We need an arm for our surface-mounted door closers, the folding two-link kind that runs from the closer on the door to the frame. It's for size 4 closers on shop and office doors up to 1,100 mm wide, indoors. We'll make 200,000 a year. It ships with a cheap closer, so cost matters a lot. It should be black, and under 500 g. We have presses, cold formers, lathes, mills, thread rolling, tube cutting and bending, welding and a paint line. Suppliers do castings, sintered parts, forgings, mouldings, extrusions, plating, heat treatment and standard fasteners.

The closer is fixed. Its spindle ends in a 10.5 mm square, 12 mm long, tapped M6 in the end. It sits 140 mm from the hinge line, and our drilling template puts the frame fixing 150 mm further along. That fixing uses two M5 or M6 screws at 38 to 45 mm centres. Depending on the door, the frame face is 20 to 90 mm behind the spindle axis, and one arm has to suit all of them. Fitters also get the height wrong by up to 20 mm either way, and it mustn't bind. They preload the spring by turning the spindle before the arm goes on, and quarter-turn steps are too coarse for that.

The door must open to 180°. When it's shut, nothing should stick out more than 260 mm in front of the spindle axis. Daily use puts up to 32 N m on the spindle. Somebody shoving the door against the damping can make that 60 N m, and the arm mustn't bend for good. The closer is tested to 500,000 cycles, and the arm should last as long.

# The design

**What the door asks of the linkage**

1. **Forearm square to the shut door.** A change of frame depth is then the same change of forearm length. The forearm's lever about the spindle is the template's 150 mm, so a 60 N m shove gives 60 / 0.15 = 400 N of push or pull. With the door open the lever is longer and the force lower.

2. **Main arm 265 mm between centres.** At 180° the spindle and the frame fixing are about 140 + 290 = 430 mm apart.
   - A 225 mm arm would need a forearm of about 177 mm on the shallowest frame. Together they make 402 mm and can't reach.
   - A 300 mm arm puts the elbow 260 mm out, with its end still to add.
   - At 265 mm the elbow stands √(265² − 150²) = 218 mm out, and 228 mm with the bar's end. The shortest forearm is 225 mm, so the links total 490 mm.

**Getting 60 N m into a thin bar**

3. **A flat bar with a separate hub.** The socket must be over 10 mm deep. A bar thick enough to hold it would add about 5 × 20 × 284 mm of steel, or 220 g, and break the mass limit. The bar is therefore 20 × 5 mm S355, with a 20 mm hub welded on.

4. **Stress at the weld toe.** The toe is 12.5 mm from the spindle axis.
   - In-plane bending is 60,000 × 252.5/265 ÷ 333 mm³ = 172 MPa.
   - The forearm runs 12.5 mm off the bar's mid-plane. At the shut door its 330 N along the bar adds about 50 MPa.
   - The total is about 225 MPa, against a yield of 355.
   - A 20 mm height error tilts the forearm 6°. That puts 42 N square to the bar and adds 42 × 239 / 83 mm³ = 121 MPa. That leaves about 10 MPa below yield, which a thin bar or the toe's notch could use up, so it isn't shown to hold.

5. **Eight-point socket.** Two 10.7 mm squares, 45° apart, give 45° steps and 0.2 mm of play before paint. The full flanks are 12.5 mm deep, so the whole spindle square engages. An M6 screw through the bar holds the hub on.

6. **Weld in a groove.** Hub and bar are both 20 mm wide, so a fillet has no ledge at the bar's sides. A 2 mm chamfer at the hub's foot takes the seam instead. Its shear is 60,000 / (2π × 9² × 2) = 59 MPa. A square spigot centres the hub and clocks the socket.

**One forearm for every frame depth**

7. **Screwed, not clamped.** Two slotted bars clamped together would be cheap. At a friction of 0.15 they need 2.7 kN of clamping to hold 400 N, and they creep if the screw slackens. I use an M8 rod in a threaded tube with a lock nut. The thread carries the force, and the nut takes up its play.

8. **Range.** The rod has 100 mm of thread. The shortest setting is where the nut reaches the thread's end, 225 mm between pins. The longest keeps 10 mm of rod in the neck, at 308 mm. Half turns of 0.625 mm keep the two pins parallel.

9. **Tube 12 × 1.5 mm with a welded neck.** The 9 mm bore lets the spare rod run inside, but is too big to tap M8. Swaging the end down would save a weld, but we have no swager. A cold-formed neck carries 12 mm of thread and has a spigot in the tube. At full length the thread core buckles at about π² × 205,000 × 86 / 308² = 1,800 N.

**Pivots that forgive the fitter**

10. **Swing on pins, tilt on cross rivets.** A 20 mm height error on the shortest forearm tilts it 6°. Ball joints would allow that but cost more. Instead a strip clip wraps each pin, and its legs straddle a 3 mm flat on tube or rod, held by a 4 mm rivet square to the pin. The tilt is about 10° at the elbow and 24° at the shoe.

11. **Elbow pin on one side of the bar.** It is 7.8 mm thick and carries 400 N at 7.55 mm from its collar: 3,020 / 46.6 mm³ = 65 MPa, before the notch effect at the root. That spares a second plate. The 2.5 mm collar also lowers the tube's 18 mm flat clear of the bar. Without it they would collide.

12. **Acetal bushes, two in each eye.** They run on the pin with 0.2 mm of play. Each has a nose that fills the clip's open throat, so a push is backed as well as a pull.

13. **Channel shoe, 1.5 mm steel.** Both walls hold the pin, 200 N each, or 24 MPa on a 5.5 mm hole. Slots take M5 or M6 screws at 30 to 48 mm centres.

**How each piece is made at 200,000 a year**

- Main arm: pierced and cropped from flat stock. At least 4.9 mm of steel stays around each hole, about one thickness.
- Hub, neck and both pins: cold formed from C10C wire. The neck is then tapped right through.
- Rod: same steel, eye pressed flat, thread rolled on a 7.1 mm shank, hole drilled.
- Tube: cut, flattened, pierced, and counterbored for the neck.
- Clips: blanked, then wrapped over a mandrel, with inside radii of at least one thickness.
- Shoe: progressive die.
- Bushes: injection moulded.
- Bought: M8 lock nut, 4 mm rivets, M4 large washer, welding wire.
- Finish: black paint, with threads masked. The rod must be blackened first, because its thread shows; the model has only its paint so far. The pins and washer are black zinc plated.

**Order of assembly**

1. Set the hub's spigot in the bar, weld all round, paint.
2. Weld the neck to the tube, paint.
3. Rivet the elbow pin into the bar from below.
4. Press two greased bushes into each clip.
5. Rivet one clip to the tube and the other to the rod, snug enough to tilt.
6. Put the tube's clip on the elbow pin, add the washer, and rivet the tail.
7. Put the rod's clip in the shoe, press in the shoe pin, and rivet it.
8. Run the nut onto the rod, screw the rod into the neck, and tighten to 5 N m.
9. Check swing and play, and touch up the riveted ends.

**Check against the brief**

| Target | Verdict |
|---|---|
| 10.5 mm square, M6 | Met unpainted: 0.2 mm play, 12.5 mm deep. Not shown with paint in the socket: mask it, or work out the play again |
| Finer than quarter turns | Met: 45° |
| Frame face 20 to 90 mm behind spindle | Met: 18 to 101 mm, with the shoe's pin 11 mm off the frame |
| 20 mm height error | Met: about 33 mm at the shortest setting |
| Opens to 180° | Met: 490 mm of links for 430 mm |
| Within 260 mm when shut | Met: 228 mm |
| Frame screws | Met: M5 or M6, 30 to 48 mm |
| Under 500 g | Met: 420 g as drawn, to be weighed again with the new hub joint |
| 60 N m without set | Met by calculation with the forearm level; not shown with a 20 mm height error, at about 345 of 355 MPa: the new hub joint must be worked out for this load too, then tested |
| 500,000 cycles | Missed on paper at the hub weld; to be tested once that is changed |
| Black, for indoor use | Met once the rod is blackened; the rest is black paint, zinc or plastic |
| Low cost | Not costed; to be done for 200,000 a year, new hub joint included, before release |

The hub weld is the weak spot. At 32 N m every cycle, in-plane bending alone puts 91 MPa at its toe. Weld classes 50 to 56 give 2,000,000 × (50/91)³ to (56/91)³, about 330,000 to 470,000 cycles, and the offset pull near the shut door lowers that. A 25 mm wide bar would cut the 91 MPa to 59 for 56 g more steel. Even 26 mm, which takes the arm to 487 g, falls short with a 20 mm height error: in-plane bending, offset pull and tilt make 54 + 22 + 50 = 126 MPa, and class 50 gives 2,000,000 × (50/126)³, about 125,000 cycles. A wider bar alone won't do within 500 g, so the hub joint drawn here must be redesigned. For 500,000 cycles, class 50 allows 50 × ∛(2,000,000 / 500,000) = 79 MPa at the toe. With a 20 mm height error the drawn joint sees 345 × 32/60 = 184 MPa. Still to be worked out is a joint that stays under 79 MPa, or one with no weld across the loaded bar, within 500 g. The arm must then pass the endurance and 60 N m tests before release.

Smaller trade-offs:
- The forearm can't go below 225 mm, so a shallower frame is out.
- M6 screw heads cut the shoe's swing from 202° to about 170°. The door uses roughly 60°.
- The neck has only 1.25 mm of wall outside the thread.

design.py (build123d, millimetres) builds the pieces and their assembly, and ends with product, the parts list, where each made piece names the folder of its shop programs. Its other words: bodies: what moves as one, the first standing still; joins: how the copies of a body hold; joints: a tree, each at 0 in the pose drawn; after: joints that move first; holds_by: the pair that keeps a setting, or hand, or load; stops: copies that meet at the end of a range; order: each copy with the way it comes from, and how far; show: about six seconds of the product at work; stands: false if it is held, hung or bolted down; mounted: what a wall, door or bench holds; comes_out: pulls right out; tube: a soft hose that may be pinched shut; part_of: the larger machine; in_place: wound, tied or threaded where it sits; carries: the load of its use; yearly: how many are made in a year; spec: the ratings, loads, sizes and flows of such a product.

FILE: design.py
"""Regular arm of a size 4 door closer: main arm, adjustable forearm and shoe."""
from math import acos, atan2, cos, degrees, hypot, pi, sin

from build123d import *


# Main arm and hub
ARM_L, ARM_W, ARM_T = 265, 20, 5  # between centres, width, thickness
ELBOW_END, HUB_END = 9, 10  # from a centre to the end
ARM_END_R, ARM_CORNER_R = 11, 5
ARM_EDGE_R = 0.4
SCREW_HOLE = 6.6  # for the M6 spindle screw
HUB_D, HUB_H, HUB_EDGE_R = 20, 17, 0.8
SPIGOT, SPIGOT_R, SPIGOT_PLAY = 8.8, 2.5, 0.2  # a square that centres the hub in the arm and clocks the socket
GROOVE = 2  # chamfer at the hub's foot, which the weld fills
BEAD_LEG, BEAD_PROUD = 2.5, 0.3  # the weld: a fillet toward the elbow, a low crown where hub and arm end together
RECESS_D, RECESS_H = 16, 1
SOCKET = 10.7  # two squares, for a 10.5 mm square closer spindle
SOCKET_H = 13.5

# Pivots
PIN_D, ROOT_R, HEAD_R = 7.8, 0.5, 0.8
COLLAR_D, COLLAR_H = 14, 2.5  # the elbow pin's seat under the arm
ELBOW_TENON_D, SHOE_TENON_D = 7, 5.5  # as riveted, when they fill their holes
ELBOW_SET_D, ELBOW_SET_H = 10, 1.3  # the riveted end on top of the arm
TAIL_SET_D, TAIL_SET_H = 7, 1.5  # the riveted end under the washer
WASHER_D, WASHER_HOLE, WASHER_T = 12, 4.3, 1  # ISO 7093 M4; it keeps the elbow's clip on its pin
SHOE_HEAD_D, SHOE_SET_D, HEAD_H = 11, 10, 2
SEAT_D, KNURL_D = 8, 8.1  # the hole in the shoe's near wall, and the knurl that is pressed into it
BUSH_BORE, BUSH_TIGHT, BUSH_L, BUSH_LEAD = 8.1, 0.1, 5.3, 0.3  # the eye closes the bore to 8
FLANGE_D, FLANGE_T = 13, 1.9
END_PLAY = 0.3
CLIP_T, CLIP_W, CLIP_R, EYE_D = 2, 11, 2, 10
REACH = 16  # from a pin to its cross rivet
RIVET_D, RIVET_HOLE, RIVET_HEAD_D, RIVET_HEAD_H = 4, 4.1, 7, 2.4  # solid round-head rivet

# Forearm
SPAN = 208  # between the cross rivets, as set
THREAD_D, PITCH, NUT_AF, NUT_H = 8, 1.25, 13, 6.8  # M8, nut ISO 4032
TUBE_D, TUBE_L = 12, 134  # length from the rivet to the neck's mouth
TUBE_WALL, SEAM = 1.5, 0.1  # and the slit in which the bore closes
FLAT_NOSE, FLAT_BACK = 6.5, 6  # how far the tube's flat runs before and behind its rivet
NECK_D, NECK_L, NECK_TAPER, NECK_BLEND, MOUTH_BREAK = 10.5, 12, 6, 30, 0.2  # only the straight neck is tapped
NECK_LAND = 2.5
LAP_D, LAP_L, LAP_PLAY, NECK_BORE = 10, 3, 0.1, 8.4  # the neck's spigot in the tube, and its clear bore
SHANK_D, SHANK_L = 7.1, 52.5  # the rolling blank of M8 6g; length from the rivet to the thread
THREAD_L = 100
PADDLE_W, PADDLE_TAPER = 10, 2.5
CHAMFER = 0.6

# Shoe
SHOE_L, SHOE_TOP, SHOE_H, SHOE_LIP = 60, 31, 18, 4.5
SHOE_T, SHOE_R, SHOE_CORNER_R = 1.5, 1, 1.5
PIN_Z = 11
OVAL_X, OVAL_L, OVAL_W = 12.5, 8.5, 6.5
SLOT_FROM, SLOT_TO, SLOT_W = 30, 48, 6.6  # centres of the two M5 or M6 frame screws

FOLD, ROD_TURN, NUT_TURN = 21, 90, 45  # the elbow's opening, and how far rod and nut are turned

FLAT_T = 2 * TUBE_WALL
PRESSED_W = pi * (TUBE_D - TUBE_WALL) / 2 + TUBE_WALL
ROUND_FROM = FLAT_BACK + 1.2 * TUBE_D
NECK_H = NECK_LAND + NECK_TAPER + NECK_L
TUBE_END = TUBE_L - NECK_H
GRIP = FLAT_T + 2 * CLIP_T
JOURNAL = CLIP_W + 2 * FLANGE_T + END_PLAY
SHOE_W = JOURNAL + 2 * SHOE_T
ROD_TIP = SHANK_L + THREAD_L
UP, DOWN = (Align.CENTER, Align.CENTER, Align.MIN), (Align.CENTER, Align.CENTER, Align.MAX)

# The clip's strip leaves the eye at the angle THROAT, runs straight for one thickness and bends back into the leg
EYE_MID, BEND_MID, LEG_MID = (EYE_D + CLIP_T) / 2, CLIP_R + CLIP_T / 2, (GRIP - CLIP_T) / 2
THROAT = acos((LEG_MID + BEND_MID) / hypot(EYE_MID + BEND_MID, CLIP_T)) - atan2(CLIP_T, EYE_MID + BEND_MID)
LEG_X = (EYE_MID + BEND_MID) * sin(THROAT) + CLIP_T * cos(THROAT)


def make_main_arm():
    with BuildPart() as arm:
        with BuildSketch() as outline:
            with Locations(((ARM_L + HUB_END - ELBOW_END) / 2, 0)):
                SlotOverall(ELBOW_END + ARM_L + HUB_END, 2 * ARM_END_R)
                Rectangle(2 * ARM_L, ARM_W, mode=Mode.INTERSECT)
            fillet(outline.vertices().filter_by(lambda v: abs(v.Y) > ARM_W / 4), ARM_CORNER_R)
        extrude(amount=ARM_T)
        fillet(arm.edges().filter_by(Plane.XY), ARM_EDGE_R)
        Hole(ELBOW_TENON_D / 2)
        with BuildSketch(), Locations((ARM_L, 0)):
            RectangleRounded(SPIGOT + SPIGOT_PLAY, SPIGOT + SPIGOT_PLAY, SPIGOT_R)
        extrude(amount=ARM_T, mode=Mode.SUBTRACT)
    return arm.part


def socket_section():
    with BuildSketch() as star:
        Rectangle(SOCKET, SOCKET)
        Rectangle(SOCKET, SOCKET, rotation=45)
    return star.sketch


def make_hub():
    with BuildPart() as hub:
        Cylinder(HUB_D / 2, HUB_H, align=UP)
        chamfer(hub.edges().sort_by(Axis.Z)[0], GROOVE)
        fillet(hub.edges().sort_by(Axis.Z)[-1], HUB_EDGE_R)
        with BuildSketch():
            RectangleRounded(SPIGOT, SPIGOT, SPIGOT_R)
        extrude(amount=-ARM_T)
        with Locations((0, 0, HUB_H)):
            CounterBoreHole(SCREW_HOLE / 2, RECESS_D / 2, RECESS_H)
        with BuildSketch(Plane.XY.offset(HUB_H)):
            add(socket_section())
        extrude(amount=-SOCKET_H, mode=Mode.SUBTRACT)
    return hub.part


def make_hub_weld():
    """The filler wire as it is laid round the hub's foot."""
    r = HUB_D / 2
    with BuildPart() as weld:
        with BuildSketch(Plane.XZ):
            with BuildLine():
                Polyline((r, BEAD_LEG), (r, GROOVE), (r - GROOVE, 0), (r + BEAD_LEG, 0))
                SagittaArc((r, BEAD_LEG), (r + BEAD_LEG, 0), BEAD_PROUD)
            make_face()
        revolve()
        with BuildSketch(), Locations((-r, 0)):
            SlotCenterToCenter(HUB_D, HUB_D + 2 * BEAD_PROUD)
        extrude(amount=BEAD_LEG, mode=Mode.INTERSECT)
    return weld.part


def make_elbow_pin():
    """The collar's seat lies at z = 0; both ends are riveted over."""
    shoulder = -COLLAR_H - JOURNAL
    with BuildPart() as pin:
        Cylinder(COLLAR_D / 2, COLLAR_H, align=DOWN)
        Cylinder(PIN_D / 2, -shoulder, align=DOWN)
        fillet(pin.edges().filter_by(GeomType.CIRCLE).group_by(Axis.Z)[1].sort_by(SortBy.RADIUS)[0], ROOT_R)
        Cylinder(ELBOW_TENON_D / 2, ARM_T, align=UP)
        Cylinder(WASHER_HOLE / 2, WASHER_T - shoulder, align=DOWN)
        with Locations((0, 0, ARM_T)):
            Cylinder(ELBOW_SET_D / 2, ELBOW_SET_H, align=UP)
        with Locations((0, 0, shoulder - WASHER_T)):
            Cylinder(TAIL_SET_D / 2, TAIL_SET_H, align=DOWN)
        rims = pin.edges().sort_by(Axis.Z)
        fillet([rims[0], rims[-1]], HEAD_R)
    return pin.part


def make_shoe_pin():
    """Head below z = 0, then knurl, journal, tenon and the end that is riveted over."""
    with BuildPart() as pin:
        Cylinder(SHOE_HEAD_D / 2, HEAD_H, align=DOWN)
        Cylinder(KNURL_D / 2, SHOE_T, align=UP)
        Cylinder(PIN_D / 2, SHOE_T + JOURNAL, align=UP)
        Cylinder(SHOE_TENON_D / 2, SHOE_W, align=UP)
        with Locations((0, 0, SHOE_W)):
            Cylinder(SHOE_SET_D / 2, HEAD_H, align=UP)
        rims = pin.edges().sort_by(Axis.Z)
        fillet([rims[0], rims[-1]], HEAD_R)
    return pin.part


def clip_section(thickness=CLIP_T):
    with BuildSketch() as strap:
        with BuildLine():
            eye = CenterArc((0, 0), EYE_MID, 180, -90 - degrees(THROAT))
            throat = PolarLine(eye @ 1, CLIP_T, -degrees(THROAT))
            bend = JernArc(throat @ 1, throat % 1, BEND_MID, degrees(THROAT))
            Line(bend @ 1, (REACH + CLIP_W, LEG_MID))
        trace(line_width=thickness)
        mirror(about=Plane.XZ)
    return strap.sketch


def make_bush():
    """The sleeve is pear-shaped: its nose fills the clip's throat, backs the pin under a push and keys the bush."""
    with BuildPart() as bush:
        with BuildSketch():
            Circle(FLANGE_D / 2)
            add(clip_section(CLIP_T - BUSH_TIGHT), mode=Mode.SUBTRACT)
        extrude(amount=-BUSH_L)
        chamfer(bush.edges().group_by(Axis.Z)[0], BUSH_LEAD)
        Cylinder(FLANGE_D / 2, FLANGE_T, align=UP)
        with Locations((0, 0, FLANGE_T)):
            CounterSinkHole(BUSH_BORE / 2, BUSH_BORE / 2 + ROOT_R, counter_sink_angle=90)
    return bush.part


def make_clip():
    with BuildPart() as clip:
        extrude(clip_section(), amount=CLIP_W / 2, both=True)
        with BuildSketch(Plane.XZ):
            SlotCenterToCenter(2 * REACH, CLIP_W)
            with Locations((REACH, 0)):
                Circle(RIVET_HOLE / 2, mode=Mode.SUBTRACT)
        extrude(amount=EYE_D, both=True, mode=Mode.INTERSECT)
    return clip.part


def make_tube():
    """Along z, with the rivet hole along y at the origin."""
    with BuildPart() as tube:
        with BuildSketch(Plane.XY.offset(FLAT_BACK)) as flat:
            SlotOverall(PRESSED_W, FLAT_T)
        with BuildSketch(Plane.XY.offset(ROUND_FROM)) as barrel:
            Circle(TUBE_D / 2)
        loft()
        extrude(flat.sketch, amount=-FLAT_BACK - FLAT_NOSE)
        extrude(barrel.sketch, amount=TUBE_END - ROUND_FROM)
        with BuildSketch(Plane.XY.offset(FLAT_BACK)):
            SlotOverall(PRESSED_W - FLAT_T, SEAM)
        with BuildSketch(Plane.XY.offset(ROUND_FROM)):
            Circle(TUBE_D / 2 - TUBE_WALL)
        loft(mode=Mode.SUBTRACT)
        with Locations((0, 0, TUBE_END)):
            CounterBoreHole(TUBE_D / 2 - TUBE_WALL, LAP_D / 2, LAP_L + 0.5, TUBE_END - ROUND_FROM)
        Cylinder(RIVET_HOLE / 2, TUBE_D, rotation=(90, 0, 0), mode=Mode.SUBTRACT)
    return tube.part


def make_neck():
    """Along z; the shoulder that meets the tube lies at z = 0."""
    lap, r = (LAP_D - LAP_PLAY) / 2, NECK_D / 2
    with BuildPart() as neck:
        with BuildSketch(Plane.XZ) as outside:
            Polygon((0, -LAP_L), (lap, -LAP_L), (lap, 0), (TUBE_D / 2, 0), (TUBE_D / 2, NECK_LAND), (r, NECK_H - NECK_L),
                    (r, NECK_H - MOUTH_BREAK), (r - MOUTH_BREAK, NECK_H), (0, NECK_H), align=None)
            fillet(outside.vertices().filter_by(lambda v: 0 < v.Y < NECK_L), NECK_BLEND)
        revolve()
        with Locations(Plane.XY.offset(-LAP_L).rotated((180, 0, 0))):
            CounterBoreHole(THREAD_D / 2, NECK_BORE / 2, LAP_L + NECK_H - NECK_L)
    return neck.part


def make_rod():
    """Along z, with the rivet hole along y at the origin."""
    eye_r, shoulder = PADDLE_W / 2, FLAT_BACK + PADDLE_TAPER
    with BuildPart() as rod:
        with BuildSketch(Plane.XZ):
            with BuildLine():
                Polyline((eye_r, 0), (eye_r, FLAT_BACK), (SHANK_D / 2, shoulder), (SHANK_D / 2, SHANK_L), (THREAD_D / 2, SHANK_L),
                         (THREAD_D / 2, ROD_TIP - CHAMFER), (THREAD_D / 2 - CHAMFER, ROD_TIP), (0, ROD_TIP), (0, -eye_r))
                RadiusArc((0, -eye_r), (eye_r, 0), -eye_r)
            make_face()
        revolve()
        with Locations((0, 0, shoulder)), GridLocations(0, FLAT_T + PADDLE_W, 1, 2):
            Box(PADDLE_W, PADDLE_W, shoulder + eye_r, align=DOWN, mode=Mode.SUBTRACT)
        Cylinder(RIVET_HOLE / 2, PADDLE_W, rotation=(90, 0, 0), mode=Mode.SUBTRACT)
    return rod.part


def make_shoe():
    with BuildPart() as shoe:
        with BuildSketch(Plane.YZ) as channel:
            Rectangle(SHOE_W, SHOE_H, align=UP[1:])
            fillet(channel.vertices().group_by(Axis.Y)[0], SHOE_R + SHOE_T)
            with Locations((0, SHOE_T)):
                RectangleRounded(JOURNAL, 2 * SHOE_H, SHOE_R, align=UP[1:], mode=Mode.SUBTRACT)
        extrude(amount=SHOE_L / 2, both=True)
        with BuildSketch(Plane.XZ) as wall:
            Polygon((0, 0), (SHOE_L / 2, 0), (SHOE_L / 2, SHOE_LIP), (SHOE_TOP / 2, SHOE_H), (0, SHOE_H), align=None)
            mirror(about=Plane.YZ)
            fillet(wall.vertices().filter_by(lambda v: v.Y > SHOE_T and abs(v.X) > SHOE_T), SHOE_CORNER_R)
            with Locations((-OVAL_X, PIN_Z), (OVAL_X, PIN_Z)):
                SlotOverall(OVAL_L, OVAL_W, mode=Mode.SUBTRACT)
            with Locations((0, PIN_Z)):
                Circle(SHOE_TENON_D / 2, mode=Mode.SUBTRACT)
        extrude(amount=SHOE_W, both=True, mode=Mode.INTERSECT)
        with BuildSketch(Plane.XZ), Locations((0, PIN_Z)):
            Circle(SEAT_D / 2)
        extrude(amount=SHOE_W, mode=Mode.SUBTRACT)
        with BuildSketch(), GridLocations((SLOT_FROM + SLOT_TO) / 2, 0, 2, 1):
            SlotCenterToCenter((SLOT_TO - SLOT_FROM) / 2, SLOT_W)
        extrude(amount=SHOE_T, mode=Mode.SUBTRACT)
    return shoe.part


def make_lock_nut():
    with BuildPart() as nut:
        with BuildSketch():
            RegularPolygon(NUT_AF / 2, 6, major_radius=False)
        extrude(amount=NUT_H)
        with BuildSketch(Plane.XZ):
            Polygon((THREAD_D / 2, 0), (NUT_AF / 2, 0), (NUT_AF / 2 + NUT_H * cos(pi / 6), NUT_H / 2), (NUT_AF / 2, NUT_H), (THREAD_D / 2, NUT_H), align=None)
        revolve(mode=Mode.INTERSECT)
    return nut.part


def make_washer():
    with BuildPart() as washer:
        Cylinder(WASHER_D / 2, WASHER_T, align=UP)
        fillet(washer.edges().sort_by(Axis.Z)[-1], WASHER_T / 5)
        Hole(WASHER_HOLE / 2)
    return washer.part


def make_cross_rivet():
    """As set, from a DIN 660 rivet 4 x 12: 5 mm of the shank fill the holes and form the second head."""
    dome = (RIVET_HEAD_D**2 / 4 + RIVET_HEAD_H**2) / (2 * RIVET_HEAD_H)
    with BuildPart() as rivet:
        with Locations((0, 0, RIVET_HEAD_H - dome)):
            Sphere(dome)
        split(bisect_by=Plane.XY)
        mirror(about=Plane.XY.offset(-GRIP / 2))
        Cylinder(RIVET_D / 2, GRIP, align=DOWN)
    return rivet.part


# Each clip's place has its pin along z and its legs along x
ARM = Pos(0, 0, PIN_Z + JOURNAL / 2 + COLLAR_H)
HUB = ARM * Pos(ARM_L, 0, ARM_T)
ELBOW_CLIP = Pos(0, 0, PIN_Z) * Rot(0, 0, -FOLD)
SHOE_CLIP = ELBOW_CLIP * Pos(SPAN + 2 * REACH, 0, 0) * Rot(ROD_TURN, 0, 0) * Rot(0, 180, 0)
SHOE = SHOE_CLIP * Rot(-90, 0, 180) * Pos(0, 0, -PIN_Z)
TUBE, ROD = (clip * Pos(REACH, 0, 0) * Rot(0, 90, 0) for clip in (ELBOW_CLIP, SHOE_CLIP))
NUT = TUBE * Pos(0, 0, TUBE_L) * Rot(0, 0, NUT_TURN)
CLIPS = (ELBOW_CLIP, SHOE_CLIP)

if __name__ == "__main__":
    clip, bush, rivet = make_clip(), make_bush(), make_cross_rivet()
    assembly = Compound(children=[
        ARM * make_main_arm(),  # Main arm-1
        HUB * make_hub(),  # Hub-1
        HUB * make_hub_weld(),  # Hub weld-1
        ARM * make_elbow_pin(),  # Elbow pin-1
        ELBOW_CLIP * Pos(0, 0, -JOURNAL / 2) * Rot(180, 0, 0) * make_washer(),  # Washer-1
        *[place * clip for place in CLIPS],  # Clip
        *[place * Rot(flip, 0, 0) * Pos(0, 0, CLIP_W / 2) * bush for place in CLIPS for flip in (0, 180)],  # Bush
        *[place * Pos(REACH, -GRIP / 2, 0) * Rot(90, 0, 0) * rivet for place in CLIPS],  # Cross rivet
        TUBE * make_tube(),  # Tube-1
        TUBE * Pos(0, 0, TUBE_END) * make_neck(),  # Neck-1
        NUT * make_lock_nut(),  # Lock nut-1
        ROD * make_rod(),  # Rod-1
        SHOE * make_shoe(),  # Shoe-1
        SHOE_CLIP * Pos(0, 0, -SHOE_W / 2) * make_shoe_pin(),  # Shoe pin-1
    ])


def axis(place, way=(0, 0, 1)):
    return list((place * Pos(*way)).position - place.position)


def about(place, way=(0, 0, 1)):
    return {"at": list(place.position), "axis": axis(place, way)}


def made(folder, material, finish="black paint", **more):
    return {"folder": folder, "material": material, "finish": finish, **more}


ALONG, Y = axis(TUBE), (0, 1, 0)
INSIDE = ROD_TIP + TUBE_L - SPAN  # thread in neck and tube
SPARE = SPAN - TUBE_L - NUT_H - SHANK_L  # thread that shows beyond the nut
PER_MM, CLEAR_OUT = 360 / PITCH, 10  # degrees a mm; how far the unscrewed rod stands off the tube
ELBOW_TILT, SHOE_TILT, SHOE_SWING = [-10, 10], [-24, 24], [-11, 191]
# Size 4: 62 N m at the door is 32 N m at the spindle. A shove against the damping nearly doubles that, and the forearm
# carries only what the spindle resists: 400 N at the shut door, where its lever is shortest, and 230 N at 90 degrees
FOREARM_NEWTONS, SPINDLE_NMM = 400, 60000
HEADED = "cold-heading steel C10C"

product = {
    "name": "Door closer arm",
    "yearly": 200000,
    "part_of": "door closer",
    "stands": False,
    "mounted": ["Hub-1", "Shoe-1"],
    "pieces": {
        "Main arm": made("main_arm", "structural steel S355"),
        "Hub": made("hub", HEADED),
        "Elbow pin": made("elbow_pin", HEADED, "black zinc", set=True),
        "Shoe pin": made("shoe_pin", HEADED, "black zinc", set=True),
        "Clip": made("clip", "mild steel S235"),
        "Bush": made("bush", "acetal (POM)", "black plastic"),  # greased
        "Tube": made("tube", "mild steel S235"),
        "Neck": made("neck", HEADED, threads=[{"male": False, "d": THREAD_D, "pitch": PITCH, "from": [0, 0, NECK_H], "to": [0, 0, NECK_H - NECK_L]}]),
        "Rod": made("rod", HEADED, threads=[{"male": True, "d": THREAD_D, "pitch": PITCH, "from": [0, 0, SHANK_L], "to": [0, 0, ROD_TIP]}]),
        "Shoe": made("shoe", "steel DC01"),
        "Lock nut": {"bought": "ISO4032 M8", "finish": "black paint"},
        "Cross rivet": {"bought": f"RIVET {RIVET_D}x{GRIP:g}", "finish": "black paint"},  # named by its grip; 12 long before it is set
        "Washer": {"bought": "large washer ISO7093 M4, 12 x 1", "material": "mild steel", "finish": "black zinc"},
        "Hub weld": {"bought": "MAG welding wire G3Si1, 0.8", "material": "mild steel S235", "finish": "black paint"},
    },
    "bodies": {
        "main arm": ["Main arm-1", "Hub-1", "Hub weld-1", "Elbow pin-1", "Washer-1"],
        "elbow clip": ["Clip-1", "Bush-1", "Bush-2", "Cross rivet-1"],
        "tube": ["Tube-1", "Neck-1"],
        "rod": ["Rod-1"],
        "nut": ["Lock nut-1"],
        "shoe clip": ["Clip-2", "Bush-3", "Bush-4", "Cross rivet-2"],
        "shoe": ["Shoe-1", "Shoe pin-1"],
    },
    "joins": [
        ["Hub-1", "Main arm-1", "weld"],  # MAG all round, into the groove
        ["Hub weld-1", "Hub-1", "weld"],  # the bead of that same seam
        ["Neck-1", "Tube-1", "weld"],  # TIG without filler, flush, with the spigot as its backing
        ["Elbow pin-1", "Main arm-1", "stake"],  # orbital riveting; the riveted ends are touched up with paint
        ["Elbow pin-1", "Washer-1", "stake"],
        ["Shoe pin-1", "Shoe-1", "press"],  # the knurl, in the near wall
        ["Shoe pin-1", "Shoe-1", "stake"],  # the tenon, in the far wall
        *([f"Bush-{k}", f"Clip-{(k + 1) // 2}", "press"] for k in range(1, 5)),  # before riveting, while the eye can spring; the pins then shut them in
    ],
    # Each cross rivet squeezes its clip's legs onto the flat until the tilt takes about 0.8 N m; once the shoe is screwed on, nothing depends on that friction
    "joints": [
        {"name": "elbow", "type": "hinge", "on": "main arm", "moves": "elbow clip", **about(ELBOW_CLIP, (0, 0, -1)), "holds_by": "load"},
        {"name": "elbow tilt", "type": "hinge", "on": "elbow clip", "moves": "tube", **about(TUBE, Y), "range": ELBOW_TILT, "holds_by": ["Clip-1", "Tube-1"]},
        # The range runs on until the rod is out; in use 10 mm of thread stay engaged
        {"name": "length", "type": "screw", "on": "tube", "moves": "rod", **about(TUBE), "pitch": PITCH,
         "range": [-SPARE * PER_MM, (INSIDE + CLEAR_OUT) * PER_MM], "after": {"lock": SPARE * PER_MM}, "comes_out": True, "holds_by": ["Lock nut-1", "Neck-1"]},
        {"name": "lock", "type": "screw", "on": "rod", "moves": "nut", **about(TUBE), "pitch": PITCH, "range": [0, SPARE * PER_MM]},
        {"name": "shoe tilt", "type": "hinge", "on": "rod", "moves": "shoe clip", **about(ROD, Y), "range": SHOE_TILT, "holds_by": ["Clip-2", "Rod-1"]},
        {"name": "shoe swing", "type": "hinge", "on": "shoe clip", "moves": "shoe", **about(SHOE_CLIP, (0, 0, -1)), "range": SHOE_SWING, "holds_by": "load"},
    ],
    "stops": [
        *({"joint": "elbow tilt", "at": at, "between": ["Tube-1", "Main arm-1"]} for at in ELBOW_TILT),
        *({"joint": "shoe tilt", "at": at, "between": ["Rod-1", "Shoe-1"]} for at in SHOE_TILT),
        *({"joint": "shoe swing", "at": at, "between": ["Rod-1", "Shoe-1"]} for at in SHOE_SWING),
    ],

    "order": [
        {"put": ["Main arm-1"]},
        {"put": ["Hub-1"], "from": [0, 0, 1], "travel": 20},
        {"put": ["Hub weld-1"], "in_place": "poured"},  # laid molten by the torch
        {"put": ["Elbow pin-1"], "from": [0, 0, -1], "travel": 15},
        {"group": "necked tube", "steps": [{"put": ["Tube-1"]}, {"put": ["Neck-1"], "from": ALONG, "travel": 10}]},
        {"group": "tube end", "steps": [
            {"put": ["Clip-1"]},
            {"put": ["Bush-1"], "from": [0, 0, 1], "travel": 10},
            {"put": ["Bush-2"], "from": [0, 0, -1], "travel": 10},
            {"put": ["@necked tube"], "from": ALONG, "travel": 20},
            {"put": ["Cross rivet-1"], "from": axis(TUBE, (0, -1, 0)), "travel": 20}]},
        {"put": ["@tube end"], "from": [0, 0, -1], "travel": 30},
        {"put": ["Washer-1"], "from": [0, 0, -1], "travel": 10},
        {"group": "rod end", "steps": [
            {"put": ["Clip-2"]},
            {"put": ["Bush-3"], "from": axis(SHOE_CLIP), "travel": 10},
            {"put": ["Bush-4"], "from": axis(SHOE_CLIP, (0, 0, -1)), "travel": 10},
            {"put": ["Rod-1"], "from": axis(ROD), "travel": 20},
            {"put": ["Cross rivet-2"], "from": axis(ROD, (0, -1, 0)), "travel": 20},
            {"put": ["Shoe-1"], "from": [0, 0, -1], "travel": 25},
            {"put": ["Shoe pin-1"], "from": axis(SHOE_CLIP, (0, 0, -1)), "travel": 30},
            {"put": ["Lock nut-1"], "from": axis(ROD), "travel": THREAD_L}]},
        {"put": ["@rod end"], "from": ALONG, "travel": THREAD_L},
    ],
    "show": [
        {"move": {"lock": 1080}, "seconds": 0.5},  # slacken the nut
        {"move": {"length": -810}, "seconds": 1.2},  # shorten the forearm, ending with both pins parallel
        {"move": {"lock": 810}, "seconds": 0.3},  # lock it
        {"move": {"elbow": 34 - FOLD, "shoe swing": 90}, "seconds": 0.7},  # on the shut door, with the spindle 140 from the hinge
        {"move": {"elbow": 86 - FOLD, "shoe swing": 108}, "seconds": 0.8},  # the door opens to 90 degrees
        {"move": {"elbow": 117 - FOLD, "shoe swing": 152}, "seconds": 0.8},  # and on to 180
        {"move": {"elbow": 86 - FOLD, "shoe swing": 108}, "seconds": 1},  # the closer brings it back
        {"move": {"elbow": 34 - FOLD, "shoe swing": 90}, "seconds": 1.2},  # and shuts it
    ],
    "carries": [{"on": ["Shoe pin-1"], "newtons": FOREARM_NEWTONS, "way": ALONG}],
    "spec": {
        "grams": 420,
        "loads": [{"on": "Elbow pin-1", "newtons": SPINDLE_NMM / ARM_L, "way": [0, -1, 0], "at": list(ELBOW_CLIP.position)},
                  {"on": "Shoe pin-1", "newtons": FOREARM_NEWTONS, "way": ALONG, "at": list(SHOE_CLIP.position)}],
    },
}
